**Kick-off: self-propelled rebar tying robot with two removable guns**

Bridge and slab contractors, and the firms that hire tools to them, lose days and backs to tying mats by hand. They want a robot that rolls along the mat and ties two rows of crossings per pass. It uses the cordless twin-wire guns that crews already own. We plan 60 robots a year.

**Given by the site**
- It rides on two parallel bars of 10 to 16 mm, 300 to 600 mm apart in nominal steps of 25 mm. A third bar always lies midway between them.
- Bars lie up to 10 mm off their place. There is at least 40 mm free under the lower bars.
- Slopes along the travel reach 10 %. Expect rain, cement dust and loose wire ends.

**Given by the gun**
- 2.5 kg with reel and battery, about 300 mm long and 335 mm tall.
- Its jaws must straddle a crossing diagonally. The trigger needs up to 20 N, and a tie takes 0.7 s.
- It must come out without tools, for handwork.

**Targets**
- At least 1,500 ties an hour with crossings 175 mm apart.
- 12 hours of work on one charge.
- Bar spacing set by hand, without tools.
- At most 50 kg complete, since two people lift it. Each lifting point takes 390 N.
- At most 1,250 mm long, and 800 mm wide at its narrowest setting with the guns in, for vans and site gates.
- Covers and anything that sticks out at the ends take 100 N from someone who leans on them.
- It stops by itself at the end of the bars and when it touches something. One emergency stop halts all motion.
- Works cost of at most 6,000 euros without guns.

Processes and suppliers are open.

# The design

## What the mat and the gun demand

Heights count from the top of the rail bars. The jaws must pass over the bars, then reach below both layers. With the tips 27 mm up, a stroke of 76 takes them to 49 below. Under two layers of 10 mm bar that needs 29 mm of free space, or 32 at the lift's hard stop. A gun that has swung fully aside to find its bar has one jaw about 7 lower, at 39. The site gives 40; a stroke of 80 would need 43.

The load cases are:
- 10 % slope: about 41 N along the bars.
- One gun with its holder and carriage: 37 N to lift.
- 20 N on each trigger.
- 390 N on one lifting point.
- 100 N on a cover or a bumper.

## Two bars that are never quite parallel

| Choice | Taken | Rejected, and why |
|---|---|---|
| Wheels | two flanged wheels on one bar, two plain drums 100 wide on the other | four flanged wheels: bars 10 mm off would make them climb |
| Drive | one motor, one belt to both flanged wheels | a motor in each wheel: a second gearbox, brake and bridge for 41 N |
| Guns | grips outward at 45° | inward: each gun reaches 204 mm from its bar, so at 300 spacing it would lie across the middle, where frame and batteries sit |
| Firing | the lift's last 7 mm pulls the trigger | a solenoid on each gun: more cost, wiring and current |
| Sides | one layout, turned by 180° | mirrored sides: more different pieces at 60 a year |

The jaws' diagonal fixes the 45°. Over the gun batteries the robot is 2 × (150 + 204) = 708 mm wide at its narrowest.

## Setting the spacing with one hand wheel

Each side carries its wheels, lift, gun and shell, and hangs on two size 15 profile rails. One shaft with two 40-tooth, module 1 pinions drives racks on both sides in opposite directions. A plunger locks it in one of ten holes: 2π × 20 / 10 = 12.6 mm a side, or 25.1 mm of spacing. The 13 settings run from 299.7 to 601.3 mm. I estimate up to 3.5 N m while the drums skid, which is 73 N at the 96 mm wheel.

## Finding a bar that is out of place

The drum-side gun must find its own bar. Its holder swings 6° each way on a hinge 225 mm above the jaw tips: 225 × tan 6° = 23.6 mm. One bar 10 off, plus up to 1.3 from the index, needs 11.3. Two bars 10 off in opposite directions need 21.3; a swing of 4° gives only 15.7, and would leave those crossings to handwork.

The guide-side gun stands over the bar that its wheels follow, and keeps 4°: at 6° a jaw would swing into the belt guard. The two yokes therefore differ, by 0.6 mm in the depth of the face that stops the swing. The eye can't tell them apart and each fits either side, so each needs its side stamped on it. A spring centres the holder with 80 N × 14.5 mm = 1.16 N m.

## Landing softly, then firing

When a jaw lands on a lap, a rigid lift could press with 150 N at its peak plus 37 N of weight, nearly all that holds that side on its bar. So the rack only lifts the gun's carriage. On the way down the carriage follows by its weight of 37 N and a spring of 8 N, 45 N in all. I estimate that firing takes 37 N of this. The margin is small, and is the price of a soft landing. It stays open until the friction is measured; if that takes more, the spring must pull harder. At full overtravel the press is 37 + 8 + 0.22 × 79 = 62 N, against roughly 200 N on that side's wheels.

A pin under the trigger rides down with the gun until a stop on the lift plate halts it. The lower switch watches the gun's carriage, not the rack, so a gun that has landed early is noticed.

## Torque and force, axis by axis

| Axis | Needs | Has |
|---|---|---|
| Travel | 41 N × 0.05 m = 2.1 N m, plus rolling | 5 N m × 30/20 = 7.5, about 7 after losses |
| Lift | 37 N, plus rack carrier and friction | 1.5 N m / 0.02 m = 75 N |
| Trigger | 20 N | 45 N press, less about 17 N of friction, spring and slider |

The travel belt pulls 5 N m / 15.9 mm = 314 N at the motor pulley. A flange bearing therefore holds the far end of that shaft. Travel and lift motors have spring-applied brakes.

## Stopping in time

A roller on two arms rides on the middle bar, 120 mm ahead of the leading axle, and drops where the bar ends. Each bumper has 24 mm of stroke. From 209 mm/s that asks for 209² / 48 = 910 mm/s², or about 38 N at the wheels on the level and 38 + 41 = 79 N down a 10 % slope, before switch delay. The latter is 0.4 of the load on the driven wheels; if wet bars grip less, the robot must travel more slowly. A tipping hoop above each bumper catches higher obstacles and draws the bumper back.

## Making sixty a year

The cost aim rules out moulds and castings for the large pieces. At 120 shells a year, forming over one raised tool is enough; its walls lean 4° so that the shell comes off.

| Pieces | Material | Process and what it asks |
|---|---|---|
| Frame members, posts | 6063-T6 slot profile | sawn; screws in tapped cores |
| Side, lift and tray plates, centre cover | 5052-H32 | laser and brake; open bends |
| Index plates, bumper lugs, rack carriers | stainless 304 | laser; wear at holes and edges |
| Shells | ASA | vacuum formed, routed |
| Wheels, hubs, drums | 6061-T6 | turned; bearing seats bored |
| Treads | TPU | moulded into the wheel's groove |
| Holder saddle and yoke | 6061-T6 | milled |
| Axles, studs | stainless 303 | turned |
| Racks, pinions | C45 | cut teeth, zinc plated |
| Trigger rod | 100Cr6 | turned, hardened, ground, chromed |
| Pinion guard | PA12 | sintered; 2 mm walls, no tool |

Bought parts include the gearmotors, belt, profile rails, bearings, ball bushes, switches, sealed control box and batteries.

## Power and cables

Two 12.8 V, 20 Ah batteries in series hold 512 Wh. Each side has one trunk cable, which hangs in a loop for 150 mm of side travel and ends at a junction box. The deck's controls share one loom and one plug.

## Assembly and service

The frame comes first, with width rails and index plates. Each side is built on the bench: wheels, belt, motor, lift. The sides go on while the battery bay is empty. Then follow batteries, width shaft, bumpers, control box, deck, shells and guns. A hinged cover with one knob frees each gun. At the widest setting the batteries lift out between deck and shell. A new belt is slow work: gun, shell, guard and wheel cheeks come off, and the motor unit is drawn back.

## Check against the brief

The changes asked for below aren't in the model that follows; it can't be released without the guns' stop relays and the sides' contact edges.

| Target | Verdict |
|---|---|
| Bars 300 to 600 apart, set by hand | met: 299.7 to 601.3, no tools |
| Bars 10 mm off | to be tested; one bar off needs 11.3 mm, and both off in opposite directions 21.3, of the 23.6 that the drum-side gun swings. Whether the jaws catch a bar that far out is open |
| 40 mm under the mat | not shown in one extreme: 32 at the hard stop with the holder upright, but about 32 + 7 = 39 under one jaw at a full 6° swing. Tread wear and the scatter of gun and grip have to be worked out against the 1 mm left; a wider lower rail stop would give more. Tying 16 mm bars with this stroke is to be tested, above all with the drum-side gun swung fully inward: that lifts one jaw by about 10, to about 38 below the top of the rail bars, and leaves 38 − 2 × 16 = 6 mm under the lower bar |
| Gun out without tools | met: one knob. The stop adapter asked for below must come off by hand too, or the gun is dead in handwork |
| 1,500 ties an hour | to be tested; 2.2 s of motion and tying plus about 1 s of ramps gives some 2,250 |
| 12 hours | missed for the guns: at 1,500 ties an hour each makes 9,000, and its own 5 Ah battery lasts for about 4,000. Question to the buyer: may crews change each gun's battery twice a shift, or must the robot feed the guns from larger batteries? For the rest to be tested; 512 Wh allows 43 W on average |
| 10 % slope | to be tested; torque suffices, grip on wet bars is open |
| 50 kg | met: 41.5 kg by the sum of the pieces; that leaves 8.5 kg for the stop adapters and contact edges |
| 1,250 × 800 mm | met as drawn: 1,103 over the hoops, 708 over the guns. To be checked with the stop adapters, which push the gun batteries outward at 45° and may be at most 60 mm deep: 708 + 2 × 60 × cos 45° = 793 |
| 390 N on a lifting point | to be tested; 390 × 144 / 4 / 98 mm³ = 143 MPa in the handle rod |
| 100 N on covers and bumpers | to be tested, on the contact edges too |
| Stops at bar end and on contact | missed beside the bumpers: with their hoops they span under 580 mm, the robot up to 601 + 2 × (204 + 42) = 1,093 with the stop adapters. Each side needs contact edges at both ends, out to the gun's reach, that stop travel; their depth has to be worked out, and they must clear the bumpers' lugs and hoops when the sides move in. The rest is to be tested |
| Emergency stop halts all motion | missed for the guns: they have their own batteries, and finish a tie of up to 0.7 s. Travel and lifts stop. An adapter between each gun and its battery must hold a relay that the stop button opens and that closes again only with the gun raised, or releasing the button could finish the tie on someone's fingers. The twister's run-on is to be tested, and so is the holder's centring with the adapter's weight outboard |
| Rain, dust and loose wire ends | to be tested; the belt has a roof against wire ends but is open below, and if they catch there, its guard needs a floor |
| 6,000 euros | not costed; served by sheet and profile, one travel motor, shared side pieces and the crews' own guns. All pieces and bought parts, with the stop adapters and contact edges, have to be priced before release |

design.py (build123d, millimetres) builds the pieces and their assembly, and ends with product, the parts list, where each made piece names the folder of its shop programs. Its other words: bodies: what moves as one, the first standing still; joins: how the copies of a body hold; joints: a tree, each at 0 in the pose drawn; stops: copies that meet at the end of a range; couples: gears, screws, belts and cables; followers: pushed along until they touch; springs: their two ends; cables: drawn only; order: each copy with the way it comes from, and how far; show: about six seconds of the product at work; yearly: how many are made in a year; spec: the ratings, loads, sizes and flows of such a product; drives: what moves each axis; tools: tool points with their payload. Part 1 of 5:

FILE: design.py
"""Self-propelled rebar tying robot with two removable guns, standing on a piece of rebar mat.

x is across, y is travel. Heights count from the top of the rail bars. The pieces of a side count u outward from
its track line; those of a lift count a along the gun's grip and b backward from the gun's middle plane.
"""

import functools
import math

from build123d import *


CLEAR = {3: 3.4, 4: 4.5, 5: 5.5, 6: 6.6}  # clearance holes, medium series
CLINCH_HOLE = {3: 4.2, 4: 5.4, 5: 6.4}  # holes for self-clinching standoffs and nuts
SINK, SINK_BELOW = {3: 6.72, 5: 11.2}, {3: 1, 5: 0.5}  # heads to ISO 10642, and how far they lie under the face
WASHERS = {"Washer M4": (9, 4.3, 0.8), "Washer M5": (10, 5.3, 1), "Large washer M5": (15, 5.3, 1), "Heavy washer M6": (17, 6.4, 3)}  # ISO 7089, ISO 7093, DIN 7349
SHOULDER_THREAD = 11  # ISO 7379, 8 on M6
KEYS = {8: (2, 1.2, 1), 10: (3, 1.8, 1.4)}  # DIN 6885 A for each shaft: width, and depth in shaft and hub
BREAK, LEAD_IN = 0.5, 1

# Rebar mat: D13 bars on spacer blocks
BAR, GRID, MAT_TOP, MAT_RAILS, MAT_CROSSBARS, MAT_OVERHANG, MAT_BLOCK = 13, 175, 80, 5, 7, 60, 50

# Track and wheels
TRACK, TRACK_MIN, TRACK_MAX, WHEELBASE = 350, 300, 600, 464
WIDTH_RANGE = [(TRACK_MIN - TRACK) / 2 - 0.5, (TRACK_MAX - TRACK) / 2 + 1]  # a side runs a little past its first and its last index hole
WHEEL_D, FLANGE_D, WHEEL_W, TREAD_T, WHEEL_WEB, WHEEL_DISH_D = 100, 118, 40, 4, 6, 82
GROOVE_FLOOR, GROOVE_FLANK, GROOVE_D, LINING_W, LINING_LAND = 8, 30, 112, (16, 35), 1.5  # the groove centres bars of 10 to 16; beyond it the lining is coned out to the rim
AXLE_Z, AXLE_D, AXLE_COLLAR, AXLE_TAP, AXLE_SEAT_L, AXLE_RELIEF, AXLE_PLAY = WHEEL_D / 2, 15, 19, 15, 12, 0.2, 0.1
BEARING_D, BEARING_W, BEARING_RING = 35, 11, 21.4  # 6202-2RS C3
SMALL_BEARING_D, SMALL_BEARING_W, SMALL_BEARING_RING = 32, 9, 20.4  # 6002-2RS C3, which passes through the seat of the 6202
HUB_D, HUB_FLANGE_D, HUB_FLANGE_T, HUB_PCD, HUB_FRONT, HUB_BACK, HUB_STEP_D, HUB_SEAT_D, HUB_BORE = 44, 70, 8, 57, 23, -39, 32, 25, 17
HUB_BEARINGS, HUB_WAY_D, HUB_RELIEF_D, HUB_FLAT = (-31, 8), 33, 28, 1  # the shoulders of the two bearings, the bore between them and behind them
CIRCLIP_GROOVE_D, CIRCLIP_GROOVE_W, CIRCLIP_T = 37, 1.6, 1.5  # DIN 472 35 x 1.5
DRUM_W, DRUM_WALL, DRUM_SEAT_D, DRUM_SEAT_L, DRUM_DISC_T, DRUM_BEARING_U = 100, 5, 93, 26, 14, 24
DRUM_MOUTH_D, DRUM_DISC_RIM, DRUM_LIP_D, DRUM_PULLER_PCD = 93.6, 10, 30, 66
PRESS, BEARING_PRESS = 0.09, 0.02  # interference of pressed discs, and of bearing rings

# Shells
LENGTH, HEM, ROOF, LEAN, SHELL_WALL = 690, 110, 437, 4, 2.5
SHELL_OUT, SHELL_IN, SHELL_CORNER, SHELL_EDGE = 118, -149, 28, 24
BAY_TIP, BAY_ROOT, BAY_SHOULDER = -65, 160, 60
GOBLET_TOP, GOBLET_KNEE, GOBLET_BOWL, GOBLET_STEM = (-68, 405), (-80, 272), (-124, 247), 241  # u and z of the inner edge
GOBLET_ROUND = 45
OPENING = [(-170, 100, 0), (-170, 110, 0), (-74, 116, 45), (-54, 234, 6), (-92, 234, 6), (-92, 299, 6), (-42, 299, 6), (-27, 375, 16),
           (69, 375, 16), (82, 301, 6), (159, 301, 12), (159, 100, 0)]  # y, z and corner radius of the gun opening
CAP_AT, CAP_D, CAP_HOLE = (15, -218), 102, 86
SHELL_SCREW_U, SHELL_SCREW_Y = -20, 157
STAY_T, STAY_W, STAY_FOOT, STAY_KNEE, STAY_U, STAY_TIP, STAY_BOLT_Z, STAY_BOLT_PITCH = 4, 40, 302, 335, -36, -8, 314, 20
REST_T, REST_W, REST_U, REST_BOLT_U, REST_SLOT, SHELL_BLOCK_U, SHELL_BLOCK, SHELL_BLOCK_TAP = 4, 30, (-14, 110), (-5, 15), 4, 99, (22, 25), 13

# Centre cover and deck
DECK, COVER_W, COVER_END, COVER_HEM, COVER_T, COVER_BEND = 425, 224, 337, 117, 2, 23
COVER_SCREW_X, COVER_SCREW_Z = 90, 123
NOTCH_D, NOTCH_DEPTH, DECK_STANDOFF = 56, 10, (10, 6, 8)  # the notches pass the shells' stays; length, stud and tapped depth of the standoffs
WINDOW_D, WINDOW_Z = 118, 313
HANDLE_Y, HANDLE_D, HANDLE_RISE, HANDLE_BEND, HANDLE_TAP = 252, 10, 36, 16, 12
HANDLE_BRACKET_W, HANDLE_BRACKET_T = 30, 3
PANEL_W, PANEL_L, PANEL_T, PANEL_CORNER, PANEL_SCREW_EDGE = 116, 236, 1.5, 14, 9
PANEL_SCREWS = [spot for s in (1, -1) for spot in ((s * (PANEL_W / 2 - PANEL_SCREW_EDGE), 0), (0, s * (PANEL_L / 2 - PANEL_SCREW_EDGE)))]
RECEIVER_W, RECEIVER_L, RECEIVER_H, RECEIVER_Y, RECEIVER_SCREW_X, RECEIVER_LEAD_D = 120, 96, 45, -178, 40, 12
CONTROLS = [("Stop button", -10, -32, 16), ("Start button", 32, -22, 16), ("Main switch", -8, 20, 16), ("Fuse holder", -28, 58, 16),
            ("Charge socket", 42, -70, 16), ("Pattern switch", 18, 68, 12), ("Direction switch", 28, 25, 12), ("Lamp", 42, 98, 12), ("Lamp", -40, -98, 12)]  # x, y, barrel

# Frame of slot 6 profile
PROFILE, SLOT_W, SLOT_LIP, SLOT_ROOM, SLOT_DEPTH, SLOT_FLOOR, CORE_D, PROFILE_ROUND = 20, 6.2, 1.6, 11, 6, 5.2, 4.2, 1
FRAME_X, FRAME_Y, FRAME_LOW, FRAME_TOP, CROSS_L, CORE_TAP = 72, 295, 95, 412, 500, 16
CROSS_TOP, FRAME_FACE = FRAME_LOW + 2 * PROFILE, FRAME_Y - PROFILE / 2
POST_L, TOP_RAIL_L = FRAME_TOP - PROFILE - CROSS_TOP, 2 * FRAME_Y + PROFILE
CORNER_LEG, CORNER_T, CORNER_HOLE, DOWEL_D, DOWEL_L, DOWEL_PLAY = 24, 3, 15, 4, 20, 0.1
TRAY_W, TRAY_T, TRAY_EDGE, TRAY_BOLT_X, TRAY_PAD, TRAY_PORT, TRAY_PORT_D = 116, 2, 74, 35, (215, 83), (-33, 235), 25
BATTERY, BATTERY_Y, STRAP_W, STRAP_T, STRAP_SLOT, STRAP_BUCKLE = (77, 181, 167), 96, 25, 1.2, (3, 27), (8, 31, 36)
BATTERY_FRAME_W, BATTERY_FRAME_T, BATTERY_PLAY, BATTERY_FRAME_BOLT = 106, 3, 0.6, (46, 150)
BATTERY_SOCKET_AT, BATTERY_SOCKET, BATTERY_PLUG = (20, 65), (26, 30, 6), (24, 28, 20)
BOX_W, BOX_L, BOX_FLOOR, BOX_H, BOX_LID_H, BOX_T, BOX_BOSS, BOX_BOSS_D, BOX_TAP = 116, 300, 328, 44, 7, 3, (50, 130), 10, 10
BOX_PORT_X, BOX_PORT_Z, BOX_PORT_D, DECK_SOCKET_D, DECK_SOCKET_L, DECK_PLUG_L = 36, 351, 32, 22, 10, 38
HANGER_W, HANGER_T, HANGER_PLAY = 24, 1.5, 1.5
DECK_BOX, DECK_BOX_EAR = (68, 36, 22), 3
TRUNK_D, LEAD_D, LEAD_PITCH, DECK_LEAD_D = 9, 3.5, 6, 4
BOARD_W, BOARD_L, BOARD_T, BOARD_Z, BOARD_HOLE, BOARD_TAP = 104, 230, 1.6, BOX_FLOOR + 9, 3.2, 6
BOARD_HOLES = [(x, y) for x in (-46, 46) for y in (-109, 0, 109)]
EDGE_PLUGS, PLUG_RISE = {"trunk": 23, "bar end": -4, "bumper": -18, "supply": -32}, 4  # x at the rear edge; turned about z at the front one
PLUG_ROW, PLUG_PEGS = 105, (19.7, 4.3, 3)  # first row of pins; pitch, lead and diameter of the pegs of an 18-way Micro-Fit header
DECK_PLUGS = {"signals": (14, -84), "power": (-8, -84)}  # the two tails of the deck socket

# Profile rails, miniature size 15
RAIL_W, RAIL_H, RAIL_WAIST, RAIL_PITCH, RAIL_END, RAIL_SINK, GUIDE_H = 15, 10, 12.6, 40, 10, 4.5, 16
BLOCK_W, BLOCK_GAP, BLOCK_ACROSS, LONG_BLOCK, SHORT_BLOCK = 32, 4, 25, (58.8, 43.4, 25), (42, 26.7, 20)  # length, steel length, hole pitch
STOP_D, WIDTH_STOP_D, STOP_H, STOP_BORE, WIDTH_RAIL_HOLES, LIFT_RAIL_HOLES = 8, 18, 2.5, 3.2, 12, 6
WIDTH_RAIL_Z = CROSS_TOP - PROFILE / 2
WIDTH_BLOCK_U = (WIDTH_RAIL_HOLES - 1) * RAIL_PITCH / 2 - WIDTH_STOP_D / 2 - LONG_BLOCK[0] / 2 - TRACK / 2 - WIDTH_RANGE[1]

# Racks and pinions, module 1, 20 degrees
MODULE, PINION_TEETH, GEAR_FACE, BACKLASH, RACK_H, PINION_HUB_D, PINION_HUB_L, PINION_SCREW = 1, 40, 10, 0.08, 12, 18, 7, 3.2
PINION_R, TOOTH_PITCH, RACK_HOLE_H = MODULE * PINION_TEETH / 2, MODULE * math.pi, 4.5
WIDTH_RACK_TEETH, WIDTH_RACK_HOLES, WIDTH_RACK_GAP, LIFT_RACK_TEETH, LIFT_RACK_HOLES, LIFT_RACK_H = 70, (14, 34), 2, 35, (21, 71), 15
WIDTH_RACK_U, WIDTH_RACK_BACK = 27 * TOOTH_PITCH - TRACK / 2, PINION_R + RACK_H - MODULE

# Width setting
SHAFT_D, SHAFT_FLAT, SHAFT_PLAY, SHAFT_ENDS, BUSH_D, BUSH_L, BUSH_FLANGE = 8, 1, 0.04, (-289, 304), 10, 5.5, 1
INDEX_T, INDEX_LIP, INDEX_R, INDEX_HOLES, INDEX_HOLE_D, INDEX_BOLT_Z, INDEX_PLAY = 2, 13, 20, 10, 5.2, 10, 0.3
HAND_WHEEL_D, HAND_HUB_D, HAND_WHEEL_L, HAND_RIM_T, HAND_WHEEL_Y, HAND_SCREW, PLUNGER_TRAVEL = 96, 62, 17, 9, 288, 4.5, 5
HAND_LOBES, FINGER_R, FINGER_PITCH_R, LOBE_ROUND = 6, 12, 46, 3

# Side plate and wheel frames
SIDE_U, SIDE_T, SIDE_TOP, SIDE_FLANGE_U, SIDE_FLANGE_Z, SIDE_Y = -85, 3, 352, -139, 106, FRAME_FACE - GUIDE_H
SIDE_EAR = [(100, 100), (160, 40), (212, 30), (257, 30)]  # y and z of the lower edge
SIDE_WINDOWS = [(180, 262, 130, 60), (-180, 262, 130, 60)]  # y, z, length, height
WHEEL_BAR_Y, WHEEL_BAR_Z, CHEEK_T, GUIDE_CHEEK_U, DRUM_CHEEK_U = (165, 252), 132, 3, 26, 54
CHEEK = [(153, 141, 4), (153, 116, 10), (208, 30, 16), (256, 30, 16), (263, 116, 10), (263, 141, 4)]  # y, z, corner radius
KNOB_AT, KNOB_D, KNOB_STEM_D, KNOB_STEM_L, KNOB_THREAD_L = (-70, 252), 32, 12, 48, 12
KNOB_SLOT_Z, KNOB_SLOT = 278, (26, 12)
JUNCTION_AT, JUNCTION_SIZE, JUNCTION_BOLT_Y, JUNCTION_GLAND, JUNCTION_HOLE = (195, 195), (110, 36, 20), 47, 18, 32  # the hole passes the trunk's plug
SENSOR_U, SENSOR_Y, SENSOR_FACE, SENSOR_D, SENSOR_L, SENSOR_ARM_W, SENSOR_ARM_T, SENSOR_BOLT_PITCH, SENSOR_SLOT = -50, -126, 114, 18, 55, 32, 3, 16, 10
CLIP_Y, CLIP_Z, CLIP_D, CLIP_T, CLIP_W, CLIP_REACH = (-45, 45), 134, 10, 1.2, 10, 13

# Travel drive, HTD 5M belt of 15
BELT_PITCH, BELT_W, BELT_U, BELT_BACK, BELT_LAND, BELT_TOOTH = 5, 15, -72, 1.17, 0.57, 2
WHEEL_TEETH, MOTOR_TEETH, MOTOR_HUB_D, PULLEY_HUB_L, PULLEY_FLANGE, PULLEY_FACE = 30, 20, 23, 8, 1.5, 17
PULLEY_U = BELT_U + PULLEY_FACE / 2 + PULLEY_FLANGE + PULLEY_HUB_L
MOTOR_AT, MOTOR_U, MOTOR_PLATE_T, MOTOR_PLATE_Y, MOTOR_FOOT_U, MOTOR_BOLT_U = (-195, 195), -50, 3, (-262, -155), -18, -30
IDLER_AT, IDLER_D, IDLER_L, IDLER_BORE, IDLER_SLOT = (-178, 60), 30, 19.5, 10, 10
STUD_L, STUD_PLAY, STUD_TAP, STUD_HEAD_D, STUD_HEAD_T, STUD_FLATS, STUD_BREAK = 20, 0.1, 10, 16, 2.5, 13, 0.2  # the idler's stud
GUARD_T, GUARD_Y, GUARD_U, GUARD_TOP, GUARD_BOLT_Y, GUARD_BOLT_Z = 2, 168, -58, 86, 140, 104
GUARD_CHEEK = [(133, 77, 10), (160, 20, 10), (208, 20, 6), (208, 81, 4)]  # y, z, corner radius: it covers the nips behind each wheel
OUTRIGGER, OUTRIGGER_PITCH, OUTRIGGER_FOOT, OUTRIGGER_HOLE = (60, 36, 16), 45, 5.5, 16  # self-aligning flange bearing KFL000, which carries the end of the motor's shaft
TRAVEL_MOTOR = dict(d=42, gear=50, can=67, rear=28, shaft=54, shaft_d=10, key=(18, 25), boss=25, pcd=35, thread=4, deep=8)  # key: its middle and its length
LIFT_MOTOR = dict(d=36, gear=40, can=57, rear=32, shaft=20, shaft_d=SHAFT_D, key=(11, 16), boss=22, pcd=28, thread=3, deep=7)

# Lift, drawn raised
GUN_TURN, STROKE, OVERRUN = 45, 76, 3  # the lift halts at its lower switch, or by its encoder if the gun has landed on something, short of the rail stop
CARRIAGE_B, CARRIAGE_T, CARRIAGE_A, CARRIAGE_Z = 69, 6, (58, 135.5), (234, 356)
LIFT_B, LIFT_T, LIFT_BEND, LIFT_EDGE, LIFT_TOP, LIFT_FLANGE_Y = CARRIAGE_B + 2 * CARRIAGE_T + GUIDE_H, 4, 5, 185, 372, 18
LIFT_FOOT_Z, LIFT_FOOT_A, LIFT_FOOT_B, LIFT_FOOT_BOLT_U = WHEEL_BAR_Z + PROFILE / 2, 60, 146, (-22, -2)
LIFT_BOLT_Y, LIFT_BOLT_Z, LIFT_FLANGE_Z = 30, (170, 245, 320), (154, 340)
LIFT_RAIL_A, LIFT_RAIL_Z, RACK_BLOCK_Z, GUN_BLOCK_Z, BLOCK_B, LIFT_PINION = 105, 260, 264, CARRIAGE_Z[1] - LONG_BLOCK[0] / 2, LIFT_B - GUIDE_H, (159, 250)
LIFT_RACK_A, LIFT_RACK_Z = LIFT_PINION[0] - PINION_R + MODULE - LIFT_RACK_H, LIFT_PINION[1] - 4 * TOOTH_PITCH
UP_SWITCH, DOWN_SWITCH, DOWN_SWITCH_L, LIMIT_GAP = (LIFT_RACK_A + LIFT_RACK_H / 2, 346), (65, 163), 40, 1  # a and z: one sees the rack, the other the gun's carriage plate
CARRIER_T, CARRIER_Z, SPACER_W, SPACER_FOOT, CARRIER_GAP = 3, (249, 315), 36, 291, 1  # the carriage's spacer stands on the rack carrier, and lifts off it when the gun lands
SPRING_POST, SPRING_POST_A, SPRING_POST_Z, SPRING_POST_EDGE = (6, 9, 11, 4), 64, (260, 384), 7  # diameter, head, height and stud
PINION_GUARD_L, PINION_GUARD_T, PINION_GUARD_GAP, PINION_GUARD_FOOT, PINION_GUARD_BOLT = 190, 2, 1.5, (15, 3), (-9, 70)  # bolts: a and z from the pinion

# Holder and trigger
GRIP_Z, GRIP_H, GRIP_W, GRIP_ROUND = 255, 44, 34, 14
SADDLE_A, SADDLE_W, SADDLE_FRONT, SADDLE_TOP, SADDLE_LOW, SADDLE_HEEL, FORK_ROUND = 126, 40, -16, 287, 208, 14, 12
LINER, LINER_B, LINER_T, LINER_SQUEEZE = (36, 18), -4, 3, 0.5  # the fork's upper jaw is lined with rubber
FLOAT_U, FLOAT_Y, FLOAT_Z, FLOAT_SWING = 54.5, 131.5, 252, {"right": 4, "left": 6}  # the hinge, along y, on which the gun swings to find its bar; the belt guard limits the right one
FLOAT_PIN_L, FLOAT_BUSH_L, FLOAT_BOSS_L, FLOAT_BOSS_SIDE, SADDLE_BACK = 50, 10, 27, 12, 59
FLOAT_BLOCK_A, FLOAT_BLOCK_H, FLOAT_LUG_T, FLOAT_LUG_END, FLOAT_LUG_ROOM, FLOAT_ROUND = (96, 152), 32, 10, 9, 2.5, 5.5
FLOAT_BOLT_A, FLOAT_BOLT_PITCH, FLOAT_TAP, FLOAT_LOCK = (104, 144), 20, 12, 6  # the pin's set screw stands 6 behind the rear lug's face
FLOAT_SPRING_U, FLOAT_POCKET, FLOAT_POCKET_ROUND, FLOAT_SLOT_D = 14.5, (11.5, 3.7), 2, 16  # width and depth of the spring's two half pockets
HOLDER_T, HOLDER_A, HOLDER_W, HOLDER_BACK, HOLDER_SCREW_B, HOLDER_SCREW_PITCH = 2, 128, 76, 33, 24, 26
GUN_STOP, GUN_STOP_HOLE = (23, 12, 12), 7  # one stands against the gun's battery foot, one against its motor case; the hole lies 7 from the outer end
LID_B, LID_TOP, LID_STEP, LID_TAB_B, LID_HEM, LID_KNOB_Z, LID_OPEN, GRIP_PAD, GRIP_PAD_T = -22, 285, 198, -42, 152, 220, 100, (50, 20), 6
HINGE_L, HINGE_LEAF, HINGE_T, HINGE_KNUCKLE, HINGE_HOLE = 50, 24, 2, 7, 16
HINGE_B, HINGE_Z = LID_B - HOLDER_T - HINGE_KNUCKLE / 2, SADDLE_TOP + HOLDER_T + HINGE_KNUCKLE / 2
TRIGGER_A, TRIGGER_B, TRIGGER_Z, TRIGGER_TRAVEL, TRIGGER_FIRE, PIN_D, PIN_SEAT_D, PIN_TIP_B = 80, 59, 207, 11, 7, 8, 6, -12
ROD_D, ROD_FOOT_D, ROD_Z, DOG_D, DOG_L = 8, 14, (198, 213, 291), 4, 35  # the shank is ground to h6 for two ball bushes LM8UU
ROD_GUIDE_W, ROD_GUIDE_D, ROD_GUIDE_Z, ROD_WAY_D, ROD_GUIDE_BOLT_A, ROD_GUIDE_BOLT_Z = 30, 20, (231, 282), 8.5, 11, 268
DOG_Z, TRIP_D, TRIP_L, TRIP_SLOT = ROD_GUIDE_Z[1] + DOG_D / 2, 10, 14, 10
TRIP_Z = ROD_GUIDE_Z[1] - STROKE + TRIGGER_FIRE - TRIP_D / 2

# Tying gun, nose down: z, a from, a to, half width, corner
GUN_ROWS = [(90, -40, 52, 21, 12), (112, -44, 60, 28, 15), (160, -37, 65, 33, 18), (240, -28, 68, 33, 20), (315, -18, 73, 33, 22), (346, -11, 69, 30, 22), (362, 4, 54, 18, 14)]
REEL_AT, REEL_D, REEL_W, GUN_BATTERY, GUN_BATTERY_AT, GUN_FOOT, TWISTER_D = (145, 140), 104, 68, (66, 74, 100), (223, 240), 18, 18

# Bumpers and hoops
BUMPER_Y, BUMPER_Z, BUMPER_SIZE, BUMPER_WALL, BUMPER_L, STRIP_T, STRIP_WALL, STRIP_SLIT = 391, 88, 25, 2, 530, 10, 2.5, 9
BUMPER_BACK, BUMPER_FRONT, TIE_X, TIE_W, TIE_T = BUMPER_Y - BUMPER_SIZE / 2, BUMPER_Y + BUMPER_SIZE / 2, 263, 3.6, 1.2
BUMPER_STROKE, HOOP_SWING, PIVOT_D, PIVOT_L, PIVOT_SPACER, PIVOT_PLAY, PIVOT_SEAT_D, LUG_T = 24, 8, 8, 30, 20, 0.2, 14, 3
SLIDE_D, SLIDE_L, SLIDE_TAP, BALL_BUSH_D, BALL_BUSH_L = 8, 95, 10, 15, 24  # ball bush LM8UU
SLIDE_BLOCK, SLIDE_NOSE, SLIDE_NOSE_WAY, SLIDE_BLOCK_HOLES, SLIDE_BLOCK_TAP = (20, 35, 49), (18, 12), 20, (24, 32), 11  # the block's nose enters the bar
SLIDE_GUIDE_L, SLIDE_GUIDE_SLOT, ANCHOR, ANCHOR_END, ANCHOR_SCREWS = SLIDE_BLOCK[2] - SLIDE_BLOCK_HOLES[1], (11.3, 8.3), (46, 20, 10), 12, (12, 28)
SLIDE_X, SLIDE_Y = CROSS_L / 2 - SLIDE_BLOCK[0] / 2, BUMPER_BACK - BUMPER_STROKE  # the faces on which the bar stops
ARM_X, ARM_T, ARM_END, ARM_WINDOW, FLAG_X = 257.5, 3, 338, (29.5, 15), 47.5
HOOP_FOOT, HOOP_LEAN, HOOP_D, FERRULE_D, FERRULE_HOLE, FERRULE_L, FERRULE_IN = (385, 137), 30, 7, 10, 10.2, 85, 25
HOOP_BLOCK, HOOP_CLAMP, PIVOT_AT, STOP_PIN_AT, STOP_PIN_D, STOP_PIN_L, STOP_PIN_IN = (16, 25, 98), 12, 88, (61, 7.5), 5, 35, 12.3  # down the block, and behind its axis
HOOP_SCREW_L, HOOP_TIP = 8, (2.4, 1.2)  # a set screw with a nylon tip holds each ferrule
HOOP_R, HOOP_SIDE_R, HOOP_SIDE_TURN = CROSS_L / 2 + LUG_T + PIVOT_SPACER + PIVOT_PLAY + HOOP_BLOCK[0] / 2, 255, 45
HOOP_CROWN_R = HOOP_SIDE_R + (HOOP_R - HOOP_SIDE_R) / math.cos(math.radians(HOOP_SIDE_TURN))
LEDGE_W, LEDGE_T, LEDGE_Z, LEDGE_FRONT, LEDGE_TONGUE_W = 270, 2, 107, 368, 110
SPRING_X, SPRING_TAB_Y, SPRING_TAB_W, SPRING_TAB_END, SPRING_WAY_D, SPIGOT = 107, 352, 18, 79, 16, (12, 5.3, 10)
BUMPER_SWITCH_Y, SWITCH_BRACKET_X, SWITCH_BRACKET_Y, SWITCH_SCREWS, SWITCH_SLOT = 345, (7, 37), (338, 354), [(13, 348), (25, 348)], 3
BUMPER_SPRING = dict(wire=1, outer=15, active_coils=9, free_length=65, fitted_length=BUMPER_FRONT - BUMPER_WALL - SPRING_TAB_Y)
FLOAT_SPRING = dict(wire=1.5, outer=8, active_coils=8, free_length=24, fitted_length=20)
OVERTRAVEL_SPRING = dict(wire=1.2, outer=13, active_coils=50, free_length=82, fitted_length=SPRING_POST_Z[1] - SPRING_POST_Z[0] - SPRING_POST[0])  # it pulls 8 N as fitted
TRIGGER_SPRING = dict(wire=0.7, outer=10.5, active_coils=5, free_length=24, fitted_length=ROD_GUIDE_Z[0] - ROD_Z[1])

# Bar-end detectors
ROLLER_D, ROLLER_L, ROLLER_BORE, CROSS_PIN_D, CROSS_PIN_PLAY, CROSS_PIN_L, CROSS_PIN_TAP = 50, 117.5, 8.2, 8, 0.06, 128.5, 10
FEELER_SPACER, LIMIT_D, LIMIT_L, SENSOR_SOCKET = 5, 8, 26, 8  # the arms stand off the tray to clear the sensor's outer nut
FEELER_PIVOT, FEELER_L, FEELER_W, FEELER_T, FEELER_TIE, FEELER_SWING, FEELER_SENSOR = (272, 44), 82, 18, 2, 20, (-14, 15), (38, 8)  # the flat arm rides over steps of 19
FEELER_SLOPE = -math.degrees(math.asin((FEELER_PIVOT[1] - ROLLER_D / 2) / FEELER_L))
TRAY_EAR = [(245, TRAY_EDGE), (260, 30), (284, 25), (321, 29), (321, 52), (305, 86)]  # y and z

SIGNS = (1, -1)
X, Y, Z = Vector(1, 0, 0), Vector(0, 1, 0), Vector(0, 0, 1)
BOTTOM, TOP = (Align.CENTER, Align.CENTER, Align.MIN), (Align.CENTER, Align.CENTER, Align.MAX)
SLOPE, SECANT = math.tan(math.radians(LEAN)), 1 / math.cos(math.radians(LEAN))


def at(x, y, z, axis=Z, across=None):
    """A place whose own z points along axis."""
    axis = Vector(axis).normalized()
    return Location(Plane((x, y, z), x_dir=across or (Y if abs(axis.X) > 0.5 else X), z_dir=axis))


def polar(centre, radius, degrees):
    return centre[0] + radius * math.cos(math.radians(degrees)), centre[1] + radius * math.sin(math.radians(degrees))


def holes(d, depth, places):
    """Holes that go depth into the open part from each place, against the place's z."""
    with Locations(*places):
        Cylinder(d / 2, depth, align=TOP, mode=Mode.SUBTRACT)


def blind_holes(d, depth, places, thread=None, thread_depth=0):
    """Drilled holes that end in the drill's point, tapped if a thread is given."""
    holes(d, depth, places)
    point = d / 2 / math.tan(math.radians(59))
    with Locations(*(place * Pos(0, 0, -depth) for place in places)):
        Cone(0, d / 2, point, align=TOP, mode=Mode.SUBTRACT)
    if thread:
        holes(thread, thread_depth, places)


TAP_DRILL, THREAD_PITCH = {3: 2.5, 4: 3.3, 5: 4.2, 6: 5, 8: 6.8}, {3: 0.5, 4: 0.7, 5: 0.8, 6: 1, 8: 1.25}


def drill_depth(thread, depth):
    return depth + math.ceil(3 * THREAD_PITCH[thread])


def tapped_holes(thread, depth, places):
    blind_holes(TAP_DRILL[thread], drill_depth(thread, depth), places, thread, depth)


def outline(corners):
    """A polygon from corners (x, y) or (x, y, radius)."""
    points = [c[:2] for c in corners]
    clockwise = sum((b[0] - a[0]) * (b[1] + a[1]) for a, b in zip(points, points[1:] + points[:1])) > 0
    with BuildSketch() as sketch:
        Polygon(*(points[::-1] if clockwise else points), align=None)
        for corner in corners:
            if len(corner) > 2 and corner[2]:
                fillet(sketch.vertices().sort_by_distance((*corner[:2], 0))[0], corner[2])
    return sketch.sketch


def strip(points, t, r):
    """The section of a bent sheet: points are the corners of one face, and the metal lies to their left."""
    ways = [(Vector(b) - Vector(a)).normalized() for a, b in zip(points, points[1:])]
    near, far = [], []
    for point, before, after in zip(points, ways[:1] + ways, ways + ways[-1:]):
        turn = before.cross(after).Z
        other = Vector(point) + Z.cross(before + after) * (t / (1 + before.dot(after)))
        radii = (0, 0) if abs(turn) < 1e-6 else (r + t, r) if turn > 0 else (r, r + t)
        near.append((*point, radii[0]))
        far.append((other.X, other.Y, radii[1]))
    return outline(near + far[::-1])


def half_section(corners):
    """Corners (radius, z) as a sketch that is revolved about z."""
    return Plane.XZ * outline(corners)


def arc_slot(centre, radius, start, end, width):
    with BuildSketch() as sketch:
        with BuildLine() as path:
            CenterArc(centre, radius, start, end - start)
        SlotArc(path.wire(), width)
    return sketch.sketch


def cover_y(z):
    """The outer face of the centre cover's end at a height."""
    return COVER_END - (z - HEM) * SLOPE


def on_hoop(s, aside=0):
    """y and z of a point s below the hoop block's top, on its axis or aside of it toward the front."""
    return polar(polar(HOOP_FOOT, -s, 90 - HOOP_LEAN), aside, -HOOP_LEAN)


def on_lift(u, y):
    """a and b of a point of the side."""
    return polar((0, 0), math.hypot(u, y), math.degrees(math.atan2(y, u)) - GUN_TURN)


# ---------------------------------------------------------------- covers

@functools.cache
def shell_body(inset=0.0, floor=HEM, back=SHELL_IN):
    """The shell's outer shape, or the room that lies inset inside it."""
    with BuildPart() as body:
        for z in (floor, ROOF - inset):
            lean = (z - HEM) * SLOPE + inset * SECANT
            out, end, tip = SHELL_OUT - lean, LENGTH / 2 - lean, BAY_TIP - lean * math.sqrt(2)
            with BuildSketch(Plane.XY.offset(z)):
                Polygon((back, -end), (out, -end), (out, tip - out), (tip, 0), (out, out - tip), (out, end), (back, end), align=None)
        loft(ruled=True)
        for low, high, radius in ((0, 1, BAY_ROOT + inset), (LENGTH / 5, LENGTH / 3, BAY_SHOULDER - inset), (LENGTH / 3, LENGTH, SHELL_CORNER - inset)):
            fillet([e for e in body.edges() if e.bounding_box().size.Z > HEM and e.center().X > back + 1 and low <= abs(e.center().Y) < high], radius)
        fillet([e for e in body.faces().sort_by(Axis.Z)[-1].edges() if e.center().X > back + 1], SHELL_EDGE - inset)
    return body.part


def goblet_cut():
    """What is trimmed off the shell's inner edge, in u and z."""
    beyond, over = SHELL_IN - PROFILE, ROOF + PROFILE
    slope = (GOBLET_BOWL[1] - GOBLET_STEM) / (GOBLET_BOWL[0] - SHELL_IN)
    return outline([(GOBLET_TOP[0], over), (*GOBLET_TOP, GOBLET_ROUND), (*GOBLET_KNEE, GOBLET_ROUND), (*GOBLET_BOWL, GOBLET_ROUND),
                    (beyond, GOBLET_STEM - PROFILE * slope), (beyond, over)])


def trim_place(s):
    """Where that outline lies on an end wall; it is cut square to the other end wall, which lies on the table"""
    return Pos(0, s * (LENGTH / 2 - (GOBLET_STEM - HEM) * SLOPE), GOBLET_STEM) * Rot(-s * LEAN, 0, 0) * Pos(0, s * PROFILE, -GOBLET_STEM) * Plane.XZ.location


def make_shell():
    with BuildPart() as shell:
        add(shell_body())
        add(shell_body(SHELL_WALL, HEM - 5, SHELL_IN - 5), mode=Mode.SUBTRACT)
        for s in SIGNS:
            extrude(trim_place(s) * goblet_cut(), s * (LENGTH / 2 + 2 * PROFILE), mode=Mode.SUBTRACT)
        extrude(Plane.YZ * outline(OPENING), SHELL_OUT + 1, both=True, mode=Mode.SUBTRACT)
        holes(CAP_HOLE, 2 * SHELL_WALL, [at(*CAP_AT, ROOF)])
        holes(CLEAR[5], 2 * SHELL_WALL, [at(SHELL_SCREW_U, s * SHELL_SCREW_Y, ROOF) for s in (1, -1)])
    return shell.part


def make_shell_stay():
    with BuildPart() as stay:
        rise, roof = STAY_KNEE + STAY_U - SIDE_U, ROOF - SHELL_WALL
        extrude(Plane.XZ * strip([(STAY_TIP, roof), (STAY_U, roof), (STAY_U, rise), (SIDE_U, STAY_KNEE), (SIDE_U, STAY_FOOT)], STAY_T, STAY_T + 1), STAY_W / 2, both=True)
        holes(CLEAR[4], STAY_T, [at(SIDE_U + STAY_T, s * STAY_BOLT_PITCH / 2, STAY_BOLT_Z, X) for s in (1, -1)])
        holes(CLINCH_HOLE[5], STAY_T, [at(SHELL_SCREW_U, 0, roof)])
    return stay.part


def make_shell_rest():
    """Reaches out from a wheel bar and carries the shell's outer wall."""
    with BuildPart() as rest:
        with BuildSketch():
            with Locations((sum(REST_U) / 2, 0)):
                RectangleRounded(REST_U[1] - REST_U[0], REST_W, 4)
            with Locations(*((u, 0) for u in REST_BOLT_U)):
                Circle(CLEAR[5] / 2, mode=Mode.SUBTRACT)
            with Locations((SHELL_BLOCK_U, 0)):
                SlotCenterToCenter(REST_SLOT, CLEAR[5], mode=Mode.SUBTRACT)
        extrude(amount=REST_T)
    return rest.part


def wall_u(z):
    """The inner face of the shell's outer wall at a height."""
    return SHELL_OUT - (z - HEM) * SLOPE - SHELL_WALL * SECANT


SHELL_BLOCK_Z = LIFT_FOOT_Z + REST_T


def make_shell_block():
    """Solvent-bonded inside the shell."""
    low, high, front = SHELL_BLOCK_Z, SHELL_BLOCK_Z + SHELL_BLOCK[1], SHELL_BLOCK_U - SHELL_BLOCK[0] / 2
    with BuildPart() as block:
        extrude(Plane.XZ * outline([(front, low), (wall_u(low), low), (wall_u(high), high), (front, high)]), REST_W / 2, both=True)
        tapped_holes(5, SHELL_BLOCK_TAP, [at(SHELL_BLOCK_U, 0, low, -Z)])
    return block.part


COVER_SCREWS = [at(s * COVER_SCREW_X, cover_y(COVER_SCREW_Z), COVER_SCREW_Z, (0, 1, SLOPE)) for s in (1, -1)]


def make_centre_cover():
    with BuildPart() as cover:
        extrude(Plane.YZ * strip([(cover_y(COVER_HEM), COVER_HEM), (cover_y(DECK), DECK), (-cover_y(DECK), DECK), (-cover_y(COVER_HEM), COVER_HEM)], COVER_T, COVER_BEND), COVER_W / 2, both=True)
        holes(WINDOW_D, COVER_T, [at(0, cover_y(WINDOW_Z), WINDOW_Z, (0, 1, SLOPE))])
        holes(CLEAR[4], COVER_T, [Rot(0, 0, turn) * place for turn in (0, 180) for place in COVER_SCREWS])
        with BuildSketch(Plane.XY.offset(DECK)):
            with GridLocations(2 * FRAME_X, 2 * HANDLE_Y, 2, 2):
                Circle(CLEAR[5] / 2)
            with GridLocations(2 * FRAME_X, 0, 2, 1):
                Circle(CLEAR[5] / 2)
            with GridLocations(COVER_W + NOTCH_D - 2 * NOTCH_DEPTH, 2 * SHELL_SCREW_Y, 2, 2):
                Circle(NOTCH_D / 2)
            with Locations(*PANEL_SCREWS):
                Circle(CLEAR[3] / 2)
            with Locations((0, RECEIVER_Y)):
                Circle(RECEIVER_LEAD_D / 2)
                with GridLocations(2 * RECEIVER_SCREW_X, 0, 2, 1):
                    Circle(CLEAR[4] / 2)
            for _, x, y, barrel in CONTROLS:
                with Locations((x, y)):
                    Circle(barrel / 2 + BREAK / 2)
        extrude(amount=-COVER_T, mode=Mode.SUBTRACT)
    return cover.part


def make_switch_panel():
    with BuildPart() as panel:
        with BuildSketch():
            RectangleRounded(PANEL_W, PANEL_L, PANEL_CORNER)
            with Locations(*PANEL_SCREWS):
                Circle(CLEAR[3] / 2, mode=Mode.SUBTRACT)
            for _, x, y, barrel in CONTROLS:
                with Locations((x, y)):
                    Circle(barrel / 2 + BREAK / 2, mode=Mode.SUBTRACT)
        extrude(amount=PANEL_T)
    return panel.part


def make_handle():
    with BuildPart() as handle:
        with BuildLine(Plane.XZ) as path:
            FilletPolyline((-FRAME_X, 0), (-FRAME_X, HANDLE_RISE), (FRAME_X, HANDLE_RISE), (FRAME_X, 0), radius=HANDLE_BEND)
        with BuildSketch():
            with Locations((-FRAME_X, 0)):
                Circle(HANDLE_D / 2)
        sweep(path=path.wire())
        tapped_holes(5, HANDLE_TAP, [at(s * FRAME_X, 0, 0, -Z) for s in (1, -1)])
    return handle.part


HANDLE_BRACKET_Z = DECK - COVER_T


def make_handle_bracket():
    """Lies under a handle's foot, and is screwed to the top rail's outer face."""
    outside = FRAME_X + PROFILE / 2 + HANDLE_BRACKET_T
    with BuildPart() as bracket:
        extrude(Plane.XZ * strip([(outside, FRAME_TOP - PROFILE), (outside, HANDLE_BRACKET_Z), (FRAME_X - PROFILE / 2, HANDLE_BRACKET_Z)], HANDLE_BRACKET_T, HANDLE_BRACKET_T), HANDLE_BRACKET_W / 2, both=True)
        holes(CLEAR[5], HANDLE_BRACKET_T, [at(FRAME_X, 0, HANDLE_BRACKET_Z), at(outside, 0, FRAME_TOP - PROFILE / 2, X)])
    return bracket.part


# ---------------------------------------------------------------- centre frame

@functools.cache
def profile_section(cells=1):
    """Slot 6 profile, 20 wide and 20 or 40 high."""
    face, lip, floor = PROFILE / 2, PROFILE / 2 - SLOT_LIP, PROFILE / 2 - SLOT_DEPTH
    half = [(face + 1, SLOT_W / 2), (lip, SLOT_W / 2), (lip, SLOT_ROOM / 2), (floor + (SLOT_ROOM - SLOT_FLOOR) / 2, SLOT_ROOM / 2), (floor, SLOT_FLOOR / 2)]
    groove = outline(half + [(x, -y) for x, y in half[::-1]])
    with BuildSketch() as section:
        RectangleRounded(PROFILE, cells * PROFILE, PROFILE_ROUND)
        for k in range(cells):
            y = (k - (cells - 1) / 2) * PROFILE
            with Locations((0, y)):
                Circle(CORE_D / 2, mode=Mode.SUBTRACT)
            with Locations(*(Location((0, y), turn) for turn in [0, 180] + [270] * (k == 0) + [90] * (k == cells - 1))):
                add(groove, mode=Mode.SUBTRACT)
        if cells > 1:
            RectangleRounded(PROFILE - 4 * SLOT_LIP, SLOT_FLOOR, PROFILE_ROUND, mode=Mode.SUBTRACT)
    return section.sketch


def tapped_profile(length):
    with BuildPart() as bar:
        extrude(profile_section(), length)
        holes(5, CORE_TAP, [at(0, 0, 0, -Z), at(0, 0, length)])
    return bar.part


DOWEL_HOLE = at(0, PROFILE / 2, WINDOW_Z - CROSS_TOP, Y)


def make_post():
    with BuildPart() as post:
        add(tapped_profile(POST_L))
        holes(DOWEL_D, PROFILE, [DOWEL_HOLE])
    return post.part


def make_short_wheel_bar():
    return tapped_profile(GUIDE_CHEEK_U - SIDE_U)


def make_long_wheel_bar():
    return tapped_profile(DRUM_CHEEK_U - SIDE_U)


TOP_RAIL_HOLES = [s * FRAME_Y for s in SIGNS]


def make_top_rail():
    with BuildPart() as rail:
        extrude(profile_section(), TOP_RAIL_L / 2, both=True)
        holes(CLEAR[5], PROFILE, [at(0, PROFILE / 2, z, Y) for z in TOP_RAIL_HOLES])
    return rail.part


def make_cross_member():
    with BuildPart() as member:
        extrude(profile_section(2), CROSS_L / 2, both=True)
        holes(CLEAR[5], 2 * PROFILE, [at(0, PROFILE, s * FRAME_X, Y) for s in (1, -1)])
        holes(5, CORE_TAP, [at(0, k * PROFILE / 2, s * CROSS_L / 2, Z * s) for s in (1, -1) for k in (1, -1)])
    return member.part


FEELER_SENSOR_AT = polar(FEELER_PIVOT, FEELER_SENSOR[0], FEELER_SLOPE + FEELER_SENSOR[1])
FEELER_SENSORS = [Rot(0, 0, turn) * at(TRAY_W / 2, *FEELER_SENSOR_AT, X) for turn in (0, 180)]

FEELER_BUSHES = [at(s * TRAY_W / 2, k * FEELER_PIVOT[0], FEELER_PIVOT[1], X * s) for s in SIGNS for k in SIGNS]


def strap_slots():
    with BuildSketch() as slots:
        with GridLocations(BATTERY[0] + STRAP_SLOT[0] - BATTERY_PLAY, 2 * BATTERY_Y, 2, 2):
            RectangleRounded(*STRAP_SLOT, BREAK)
    return slots.sketch


def make_battery_tray():
    with BuildPart() as tray:
        x, low, end = TRAY_W / 2, min(z for _, z in TRAY_EAR) - 1, TOP_RAIL_L / 2
        extrude(Plane.XZ * strip([(x, low), (x, FRAME_LOW), (-x, FRAME_LOW), (-x, low)], TRAY_T, TRAY_T), end + 2 * PROFILE, both=True)
        half = [(y, z, 6) for y, z in TRAY_EAR[:-1]] + [(*TRAY_EAR[-1], 2), (end, FRAME_LOW + 1)]
        with BuildSketch(Plane.YZ):
            add(outline(half + [(-c[0], *c[1:]) for c in half[::-1]]))
            with BuildSketch(mode=Mode.PRIVATE) as ear:  # the swing of a bar-end detector
                add(arc_slot(FEELER_PIVOT, FEELER_TIE, *(FEELER_SLOPE + turn for turn in FEELER_SWING), CROSS_PIN_D + 0.3))
            add([ear.sketch, ear.sketch.mirror(Plane.YZ)], mode=Mode.SUBTRACT)
        extrude(amount=TRAY_W, both=True, mode=Mode.INTERSECT)
        with BuildSketch(Plane.XY.offset(FRAME_LOW)):
            with GridLocations(2 * TRAY_BOLT_X, 2 * FRAME_Y, 2, 2):
                Circle(CLEAR[5] / 2)
            with GridLocations(*(2 * v for v in BATTERY_FRAME_BOLT), 2, 2):
                Circle(CLEAR[4] / 2)
            add(strap_slots())
            with Locations(*((s * TRAY_PORT[0], s * TRAY_PORT[1]) for s in SIGNS)):  # cable ways
                Circle(TRAY_PORT_D / 2)
        extrude(amount=-TRAY_T, mode=Mode.SUBTRACT)
        holes(LIMIT_D + BREAK, TRAY_T, FEELER_SENSORS)
        holes(BUSH_D, TRAY_T, FEELER_BUSHES)  # H7
    return tray.part


def make_battery_frame():
    """Lies on the tray and locates both batteries; it is low enough for them to be lifted out sideways."""
    with BuildPart() as frame:
        with BuildSketch():
            RectangleRounded(BATTERY_FRAME_W, 2 * BATTERY_Y + BATTERY[1] + PROFILE, 8)
            with GridLocations(0, 2 * BATTERY_Y, 1, 2):
                RectangleRounded(BATTERY[0] + BATTERY_PLAY, BATTERY[1] + BATTERY_PLAY, 4, mode=Mode.SUBTRACT)
            add(strap_slots(), mode=Mode.SUBTRACT)
            with GridLocations(*(2 * v for v in BATTERY_FRAME_BOLT), 2, 2):
                Circle(CLEAR[4] / 2, mode=Mode.SUBTRACT)
        extrude(amount=BATTERY_FRAME_T)
    return frame.part


def make_box_hanger():
    """Hangs on the top rails and carries one end of the control box."""
    x, lip, low = BOX_W / 2 + HANGER_PLAY + HANGER_T, FRAME_X + PROFILE / 2, BOX_FLOOR - HANGER_T
    with BuildPart() as hanger:
        extrude(Plane.XZ * strip([(-lip, FRAME_TOP), (-x, FRAME_TOP), (-x, low), (x, low), (x, FRAME_TOP), (lip, FRAME_TOP)], HANGER_T, HANGER_T), HANGER_W / 2, both=True)
        holes(CLEAR[5], HANGER_T, [at(s * FRAME_X, 0, FRAME_TOP + HANGER_T) for s in SIGNS])
        holes(CLEAR[4], HANGER_T, [at(s * BOX_BOSS[0], 0, BOX_FLOOR) for s in SIGNS])
    return hanger.part


def make_controller_board():
    with BuildPart() as board:
        with BuildSketch():
            Rectangle(BOARD_W, BOARD_L)
            with Locations(*BOARD_HOLES):
                Circle(BOARD_HOLE / 2, mode=Mode.SUBTRACT)
            with Locations(*((s * (EDGE_PLUGS["trunk"] + k * PLUG_PEGS[0] / 2), s * (PLUG_ROW + PLUG_PEGS[1])) for s in SIGNS for k in SIGNS)):
                Circle(PLUG_PEGS[2] / 2, mode=Mode.SUBTRACT)
        extrude(amount=BOARD_T)
    return board.part


def rail_stop(d):
    """Sits in a rail's last screw hole and stops the carriage."""
    with BuildPart() as stop:
        revolve(half_section([(STOP_BORE / 2, -RAIL_SINK + BREAK), (2.9, -RAIL_SINK + BREAK), (2.9, 0), (d / 2, 0), (d / 2, STOP_H), (STOP_BORE / 2, STOP_H)]), Axis.Z)
    return stop.part


def make_rail_stop():
    return rail_stop(STOP_D)


def make_width_stop():
    return rail_stop(WIDTH_STOP_D)


# ---------------------------------------------------------------- gearing and width setting

def keyed_bore(d, length):
    """A chamfered bore along z from 0, with its keyway toward +x."""
    r, (width, _, way) = d / 2, KEYS[d]
    with BuildPart() as bore:
        revolve(half_section([(0, 0), (r + BREAK, 0), (r, BREAK), (r, length - BREAK), (r + BREAK, length), (0, length)]), Axis.Z)
        Box(r + way, width, length, align=(Align.MIN, Align.CENTER, Align.MIN))
    return bore.part

def make_pinion():
    """On a lift it is keyed; on the width shaft, which passes through plain bushes, its set screw bears on a flat."""
    base, root, tip = PINION_R * math.cos(math.radians(20)), PINION_R - 1.25 * MODULE, PINION_R + MODULE
    involute = lambda r: math.sqrt(max((r / base) ** 2 - 1, 0)) - math.acos(min(base / r, 1))
    half = lambda r: math.degrees((TOOTH_PITCH / 2 - BACKLASH) / (2 * PINION_R) + involute(PINION_R) - involute(r))
    with BuildPart() as pinion:
        with BuildSketch():
            with BuildLine():
                for k in range(PINION_TEETH):
                    turn, step = k * 360 / PINION_TEETH, 360 / PINION_TEETH
                    ThreePointArc(*(polar((0, 0), r, turn - half(r)) for r in (root, PINION_R, tip)))
                    Line(polar((0, 0), tip, turn - half(tip)), polar((0, 0), tip, turn + half(tip)))
                    ThreePointArc(*(polar((0, 0), r, turn + half(r)) for r in (tip, PINION_R, root)))
                    Line(polar((0, 0), root, turn + half(root)), polar((0, 0), root, turn + step - half(root)))
            make_face()
        extrude(amount=GEAR_FACE)
        length, hub = GEAR_FACE + PINION_HUB_L, PINION_HUB_D / 2
        revolve(half_section([(0, 0), (hub, 0), (hub, length - BREAK), (hub - BREAK, length), (0, length)]), Axis.Z)
        add(keyed_bore(SHAFT_D, length), mode=Mode.SUBTRACT)
        holes(4, hub, [at(-hub, 0, GEAR_FACE + PINION_SCREW, -X)])
    return pinion.part


def rack(teeth, bolts, height):
    """Along x from 0, its back on z = 0."""
    flank, pitch_line = math.tan(math.radians(20)), height - MODULE
    tip, root = (TOOTH_PITCH / 4 - BACKLASH / 2 + depth * flank for depth in (-MODULE, 1.25 * MODULE))
    floor, length = pitch_line - 1.25 * MODULE, teeth * TOOTH_PITCH
    crest = [((k + 0.5) * TOOTH_PITCH + x, z) for k in range(teeth) for x, z in ((-root, floor), (-tip, height), (tip, height), (root, floor))]
    with BuildPart() as bar:
        extrude(Plane.XZ * outline([(0, 0), (0, floor), *crest, (length, floor), (length, 0)]), GEAR_FACE / 2, both=True)
        holes(4, GEAR_FACE, [at(x, GEAR_FACE / 2, RACK_HOLE_H, Y) for x in bolts])
    return bar.part


def make_width_rack():
    return rack(WIDTH_RACK_TEETH, WIDTH_RACK_HOLES, RACK_H)


def make_lift_rack():
    return rack(LIFT_RACK_TEETH, LIFT_RACK_HOLES, LIFT_RACK_H)


WIDTH_PINION_Y = FRAME_FACE - INDEX_T - BUSH_FLANGE - PIVOT_PLAY
SHAFT_FLATS = [s * (WIDTH_PINION_Y - GEAR_FACE - PINION_SCREW) for s in (1, -1)] + [HAND_WHEEL_Y + HAND_SCREW]
SHAFT_FLAT_L = 10


def make_width_shaft():
    """Ground to run in the plain bushes."""
    with BuildPart() as shaft:
        with Locations((0, 0, SHAFT_ENDS[0])):
            Cylinder((SHAFT_D - SHAFT_PLAY) / 2, SHAFT_ENDS[1] - SHAFT_ENDS[0], align=BOTTOM)
        chamfer(shaft.edges().filter_by(GeomType.CIRCLE), LEAD_IN)
        with Locations(*((SHAFT_D / 2, 0, z) for z in SHAFT_FLATS)):
            Box(2 * SHAFT_FLAT, SHAFT_D, SHAFT_FLAT_L, mode=Mode.SUBTRACT)
    return shaft.part


def make_index_plate():
    """Carries the width shaft, and backs the racks with its lips; a dowel in each post sets its height."""
    with BuildPart() as plate:
        edge = WIDTH_RACK_BACK + INDEX_PLAY + INDEX_T
        extrude(Plane.YZ * strip([(-edge, INDEX_LIP), (-edge, 0), (edge, 0), (edge, INDEX_LIP)], INDEX_T, INDEX_T), FRAME_X + PROFILE / 2, both=True)
        with BuildSketch():
            Circle(BUSH_D / 2)
            with PolarLocations(INDEX_R, INDEX_HOLES):
                Circle(INDEX_HOLE_D / 2)
            with GridLocations(2 * FRAME_X, 2 * INDEX_BOLT_Z, 2, 2):
                Circle(CLEAR[5] / 2)
            with GridLocations(2 * FRAME_X, 0, 2, 1):
                Circle((DOWEL_D + DOWEL_PLAY) / 2)
        extrude(amount=INDEX_T, mode=Mode.SUBTRACT)
    return plate.part


HAND_SCREW_L = 16


def lobed_outline():
    """The hand wheel's rim, with room for a finger between each two lobes."""
    with BuildSketch() as rim:
        Circle(HAND_WHEEL_D / 2)
        with PolarLocations(FINGER_PITCH_R, HAND_LOBES):
            Circle(FINGER_R, mode=Mode.SUBTRACT)
        fillet(rim.vertices(), LOBE_ROUND)
    return rim.sketch


def hand_wheel_blank():
    with BuildPart() as wheel:
        hub, rim, under, bore = HAND_HUB_D / 2, HAND_WHEEL_D / 2, HAND_WHEEL_L - HAND_RIM_T, SHAFT_D / 2
        revolve(half_section([(bore, BREAK), (bore + BREAK, 0), (hub - BREAK, 0), (hub, BREAK), (hub, under), (rim - LEAD_IN, under), (rim, under + LEAD_IN),
                              (rim, HAND_WHEEL_L - LEAD_IN), (rim - LEAD_IN, HAND_WHEEL_L), (bore + BREAK, HAND_WHEEL_L), (bore, HAND_WHEEL_L - BREAK)]), Axis.Z)
    return wheel.part


def make_hand_wheel():
    with BuildPart() as wheel:
        add(hand_wheel_blank())
        with BuildSketch():
            add(lobed_outline())
        extrude(amount=HAND_WHEEL_L, mode=Mode.INTERSECT)
        holes(10, HAND_WHEEL_L, [at(-INDEX_R, 0, HAND_WHEEL_L)])  # M10 x 1 for the index plunger
        holes(5, HAND_HUB_D / 2, [at(HAND_HUB_D / 2, 0, HAND_SCREW, X)])
    return wheel.part


# ---------------------------------------------------------------- sides and wheels

SIDE_RACK_HOLES = [(WIDTH_RACK_U - x, WINDOW_Z + s * (WIDTH_RACK_BACK - RACK_HOLE_H)) for s in (1, -1) for x in WIDTH_RACK_HOLES]
SIDE_BLOCK_HOLES = [(WIDTH_BLOCK_U + s * LONG_BLOCK[2] / 2, WIDTH_RAIL_Z + k * BLOCK_ACROSS / 2) for s in (1, -1) for k in (1, -1)]
STAY_BOLTS = [(s * SHELL_SCREW_Y + k * STAY_BOLT_PITCH / 2, STAY_BOLT_Z) for s in (1, -1) for k in (1, -1)]
JUNCTION_BOLTS = [(JUNCTION_AT[0] + s * JUNCTION_BOLT_Y, JUNCTION_AT[1]) for s in (1, -1)]
GUARD_BOLTS = [(s * GUARD_BOLT_Y, GUARD_BOLT_Z) for s in (1, -1)]
CLIP_BOLTS = [(y, CLIP_Z - CLIP_REACH) for y in CLIP_Y]
WHEEL_BARS = [(s * y, WHEEL_BAR_Z) for s in (1, -1) for y in WHEEL_BAR_Y]
OUTRIGGER_BOLTS = [(MOTOR_AT[0] + s * OUTRIGGER_PITCH / 2, MOTOR_AT[1]) for s in SIGNS]
AXLES = [(s * WHEELBASE / 2, AXLE_Z) for s in (1, -1)]


def make_side_plate():
    with BuildPart() as plate:
        extrude(strip([(SIDE_FLANGE_U, -SIDE_Y), (SIDE_U, -SIDE_Y), (SIDE_U, SIDE_Y), (SIDE_FLANGE_U, SIDE_Y)], SIDE_T, SIDE_T + 1), SIDE_TOP)
        half = [(*corner, 12) for corner in SIDE_EAR] + [(SIDE_EAR[-1][0], SIDE_FLANGE_Z, 3), (SIDE_Y + 1, SIDE_FLANGE_Z), (SIDE_Y + 1, SIDE_TOP + 1)]
        extrude(Plane.YZ * outline(half + [(-c[0], *c[1:]) for c in half[::-1]]), SIDE_FLANGE_U - 1, both=True, mode=Mode.INTERSECT)
        with BuildSketch(Plane.YZ.offset(SIDE_U)):
            for y, z, length, height in SIDE_WINDOWS:
                with Locations((y, z)):
                    RectangleRounded(length, height, 15)
            for size, spots in ((4, STAY_BOLTS + JUNCTION_BOLTS + GUARD_BOLTS + CLIP_BOLTS), (5, WHEEL_BARS + OUTRIGGER_BOLTS + [(LIFT_BOLT_Y, z) for z in LIFT_BOLT_Z]), (6, AXLES + [KNOB_AT])):
                with Locations(*spots):
                    Circle(CLEAR[size] / 2)
            with Locations(JUNCTION_AT):
                Circle(JUNCTION_HOLE / 2)
            with Locations(MOTOR_AT):
                Circle(OUTRIGGER_HOLE / 2)
            with Locations((KNOB_AT[0], KNOB_SLOT_Z)):
                SlotOverall(*KNOB_SLOT, rotation=90)
            with Locations(IDLER_AT):
                SlotCenterToCenter(IDLER_SLOT, CLEAR[6])
        extrude(amount=-SIDE_T, mode=Mode.SUBTRACT)
        for size, spots in ((3, SIDE_BLOCK_HOLES), (4, SIDE_RACK_HOLES)):
            holes(CLEAR[size], SIDE_T, [at(u, s * SIDE_Y, z, Y * s) for u, z in spots for s in (1, -1)])
    return plate.part


def make_wheel_cheek():
    with BuildPart() as cheek:
        with BuildSketch():
            add(outline(CHEEK))
            with Locations(*WHEEL_BARS[:2]):
                Circle(CLEAR[5] / 2, mode=Mode.SUBTRACT)
            with Locations(AXLES[0]):
                Circle(CLEAR[6] / 2, mode=Mode.SUBTRACT)
        extrude(amount=CHEEK_T / 2, both=True)
    return cheek.part


AXLE_SEAT_D = AXLE_D - 0.01  # 15 g6: the standing inner rings slide on


def axle(end, collar, seat_d=AXLE_SEAT_D):
    """Along z, which is u; its collar lies with a little play between the inner rings of the two bearings."""
    r, seat = (AXLE_D - AXLE_RELIEF) / 2, seat_d / 2
    half = lambda tip, shoulder, s: [(0, tip), (r - LEAD_IN, tip), (r, tip - s * LEAD_IN), (r, shoulder + s * (AXLE_SEAT_L + LEAD_IN)), (seat, shoulder + s * AXLE_SEAT_L),
                                     (seat, shoulder), (AXLE_COLLAR / 2, shoulder)]
    with BuildPart() as shaft:
        revolve(half_section(half(SIDE_U, collar[0], -1) + half(end, collar[1], 1)[::-1]), Axis.Z)
        tapped_holes(6, AXLE_TAP, [at(0, 0, SIDE_U, -Z), at(0, 0, end)])
    return shaft.part


GUIDE_COLLAR = (HUB_BEARINGS[0] + SMALL_BEARING_W + AXLE_PLAY, HUB_BEARINGS[1] - AXLE_PLAY)
DRUM_COLLAR = (AXLE_PLAY - DRUM_BEARING_U, DRUM_BEARING_U - AXLE_PLAY)


def make_guide_axle():
    return axle(GUIDE_CHEEK_U, GUIDE_COLLAR)


def make_drum_axle():
    return axle(DRUM_CHEEK_U, DRUM_COLLAR)


HUB_END, CIRCLIP_U = PULLEY_U - PULLEY_HUB_L - 2 * PULLEY_FLANGE - PULLEY_FACE, HUB_BEARINGS[1] + BEARING_W
WHEEL_BOLTS = [polar((0, 0), HUB_PCD / 2, turn) for turn in range(45, 360, 90)]
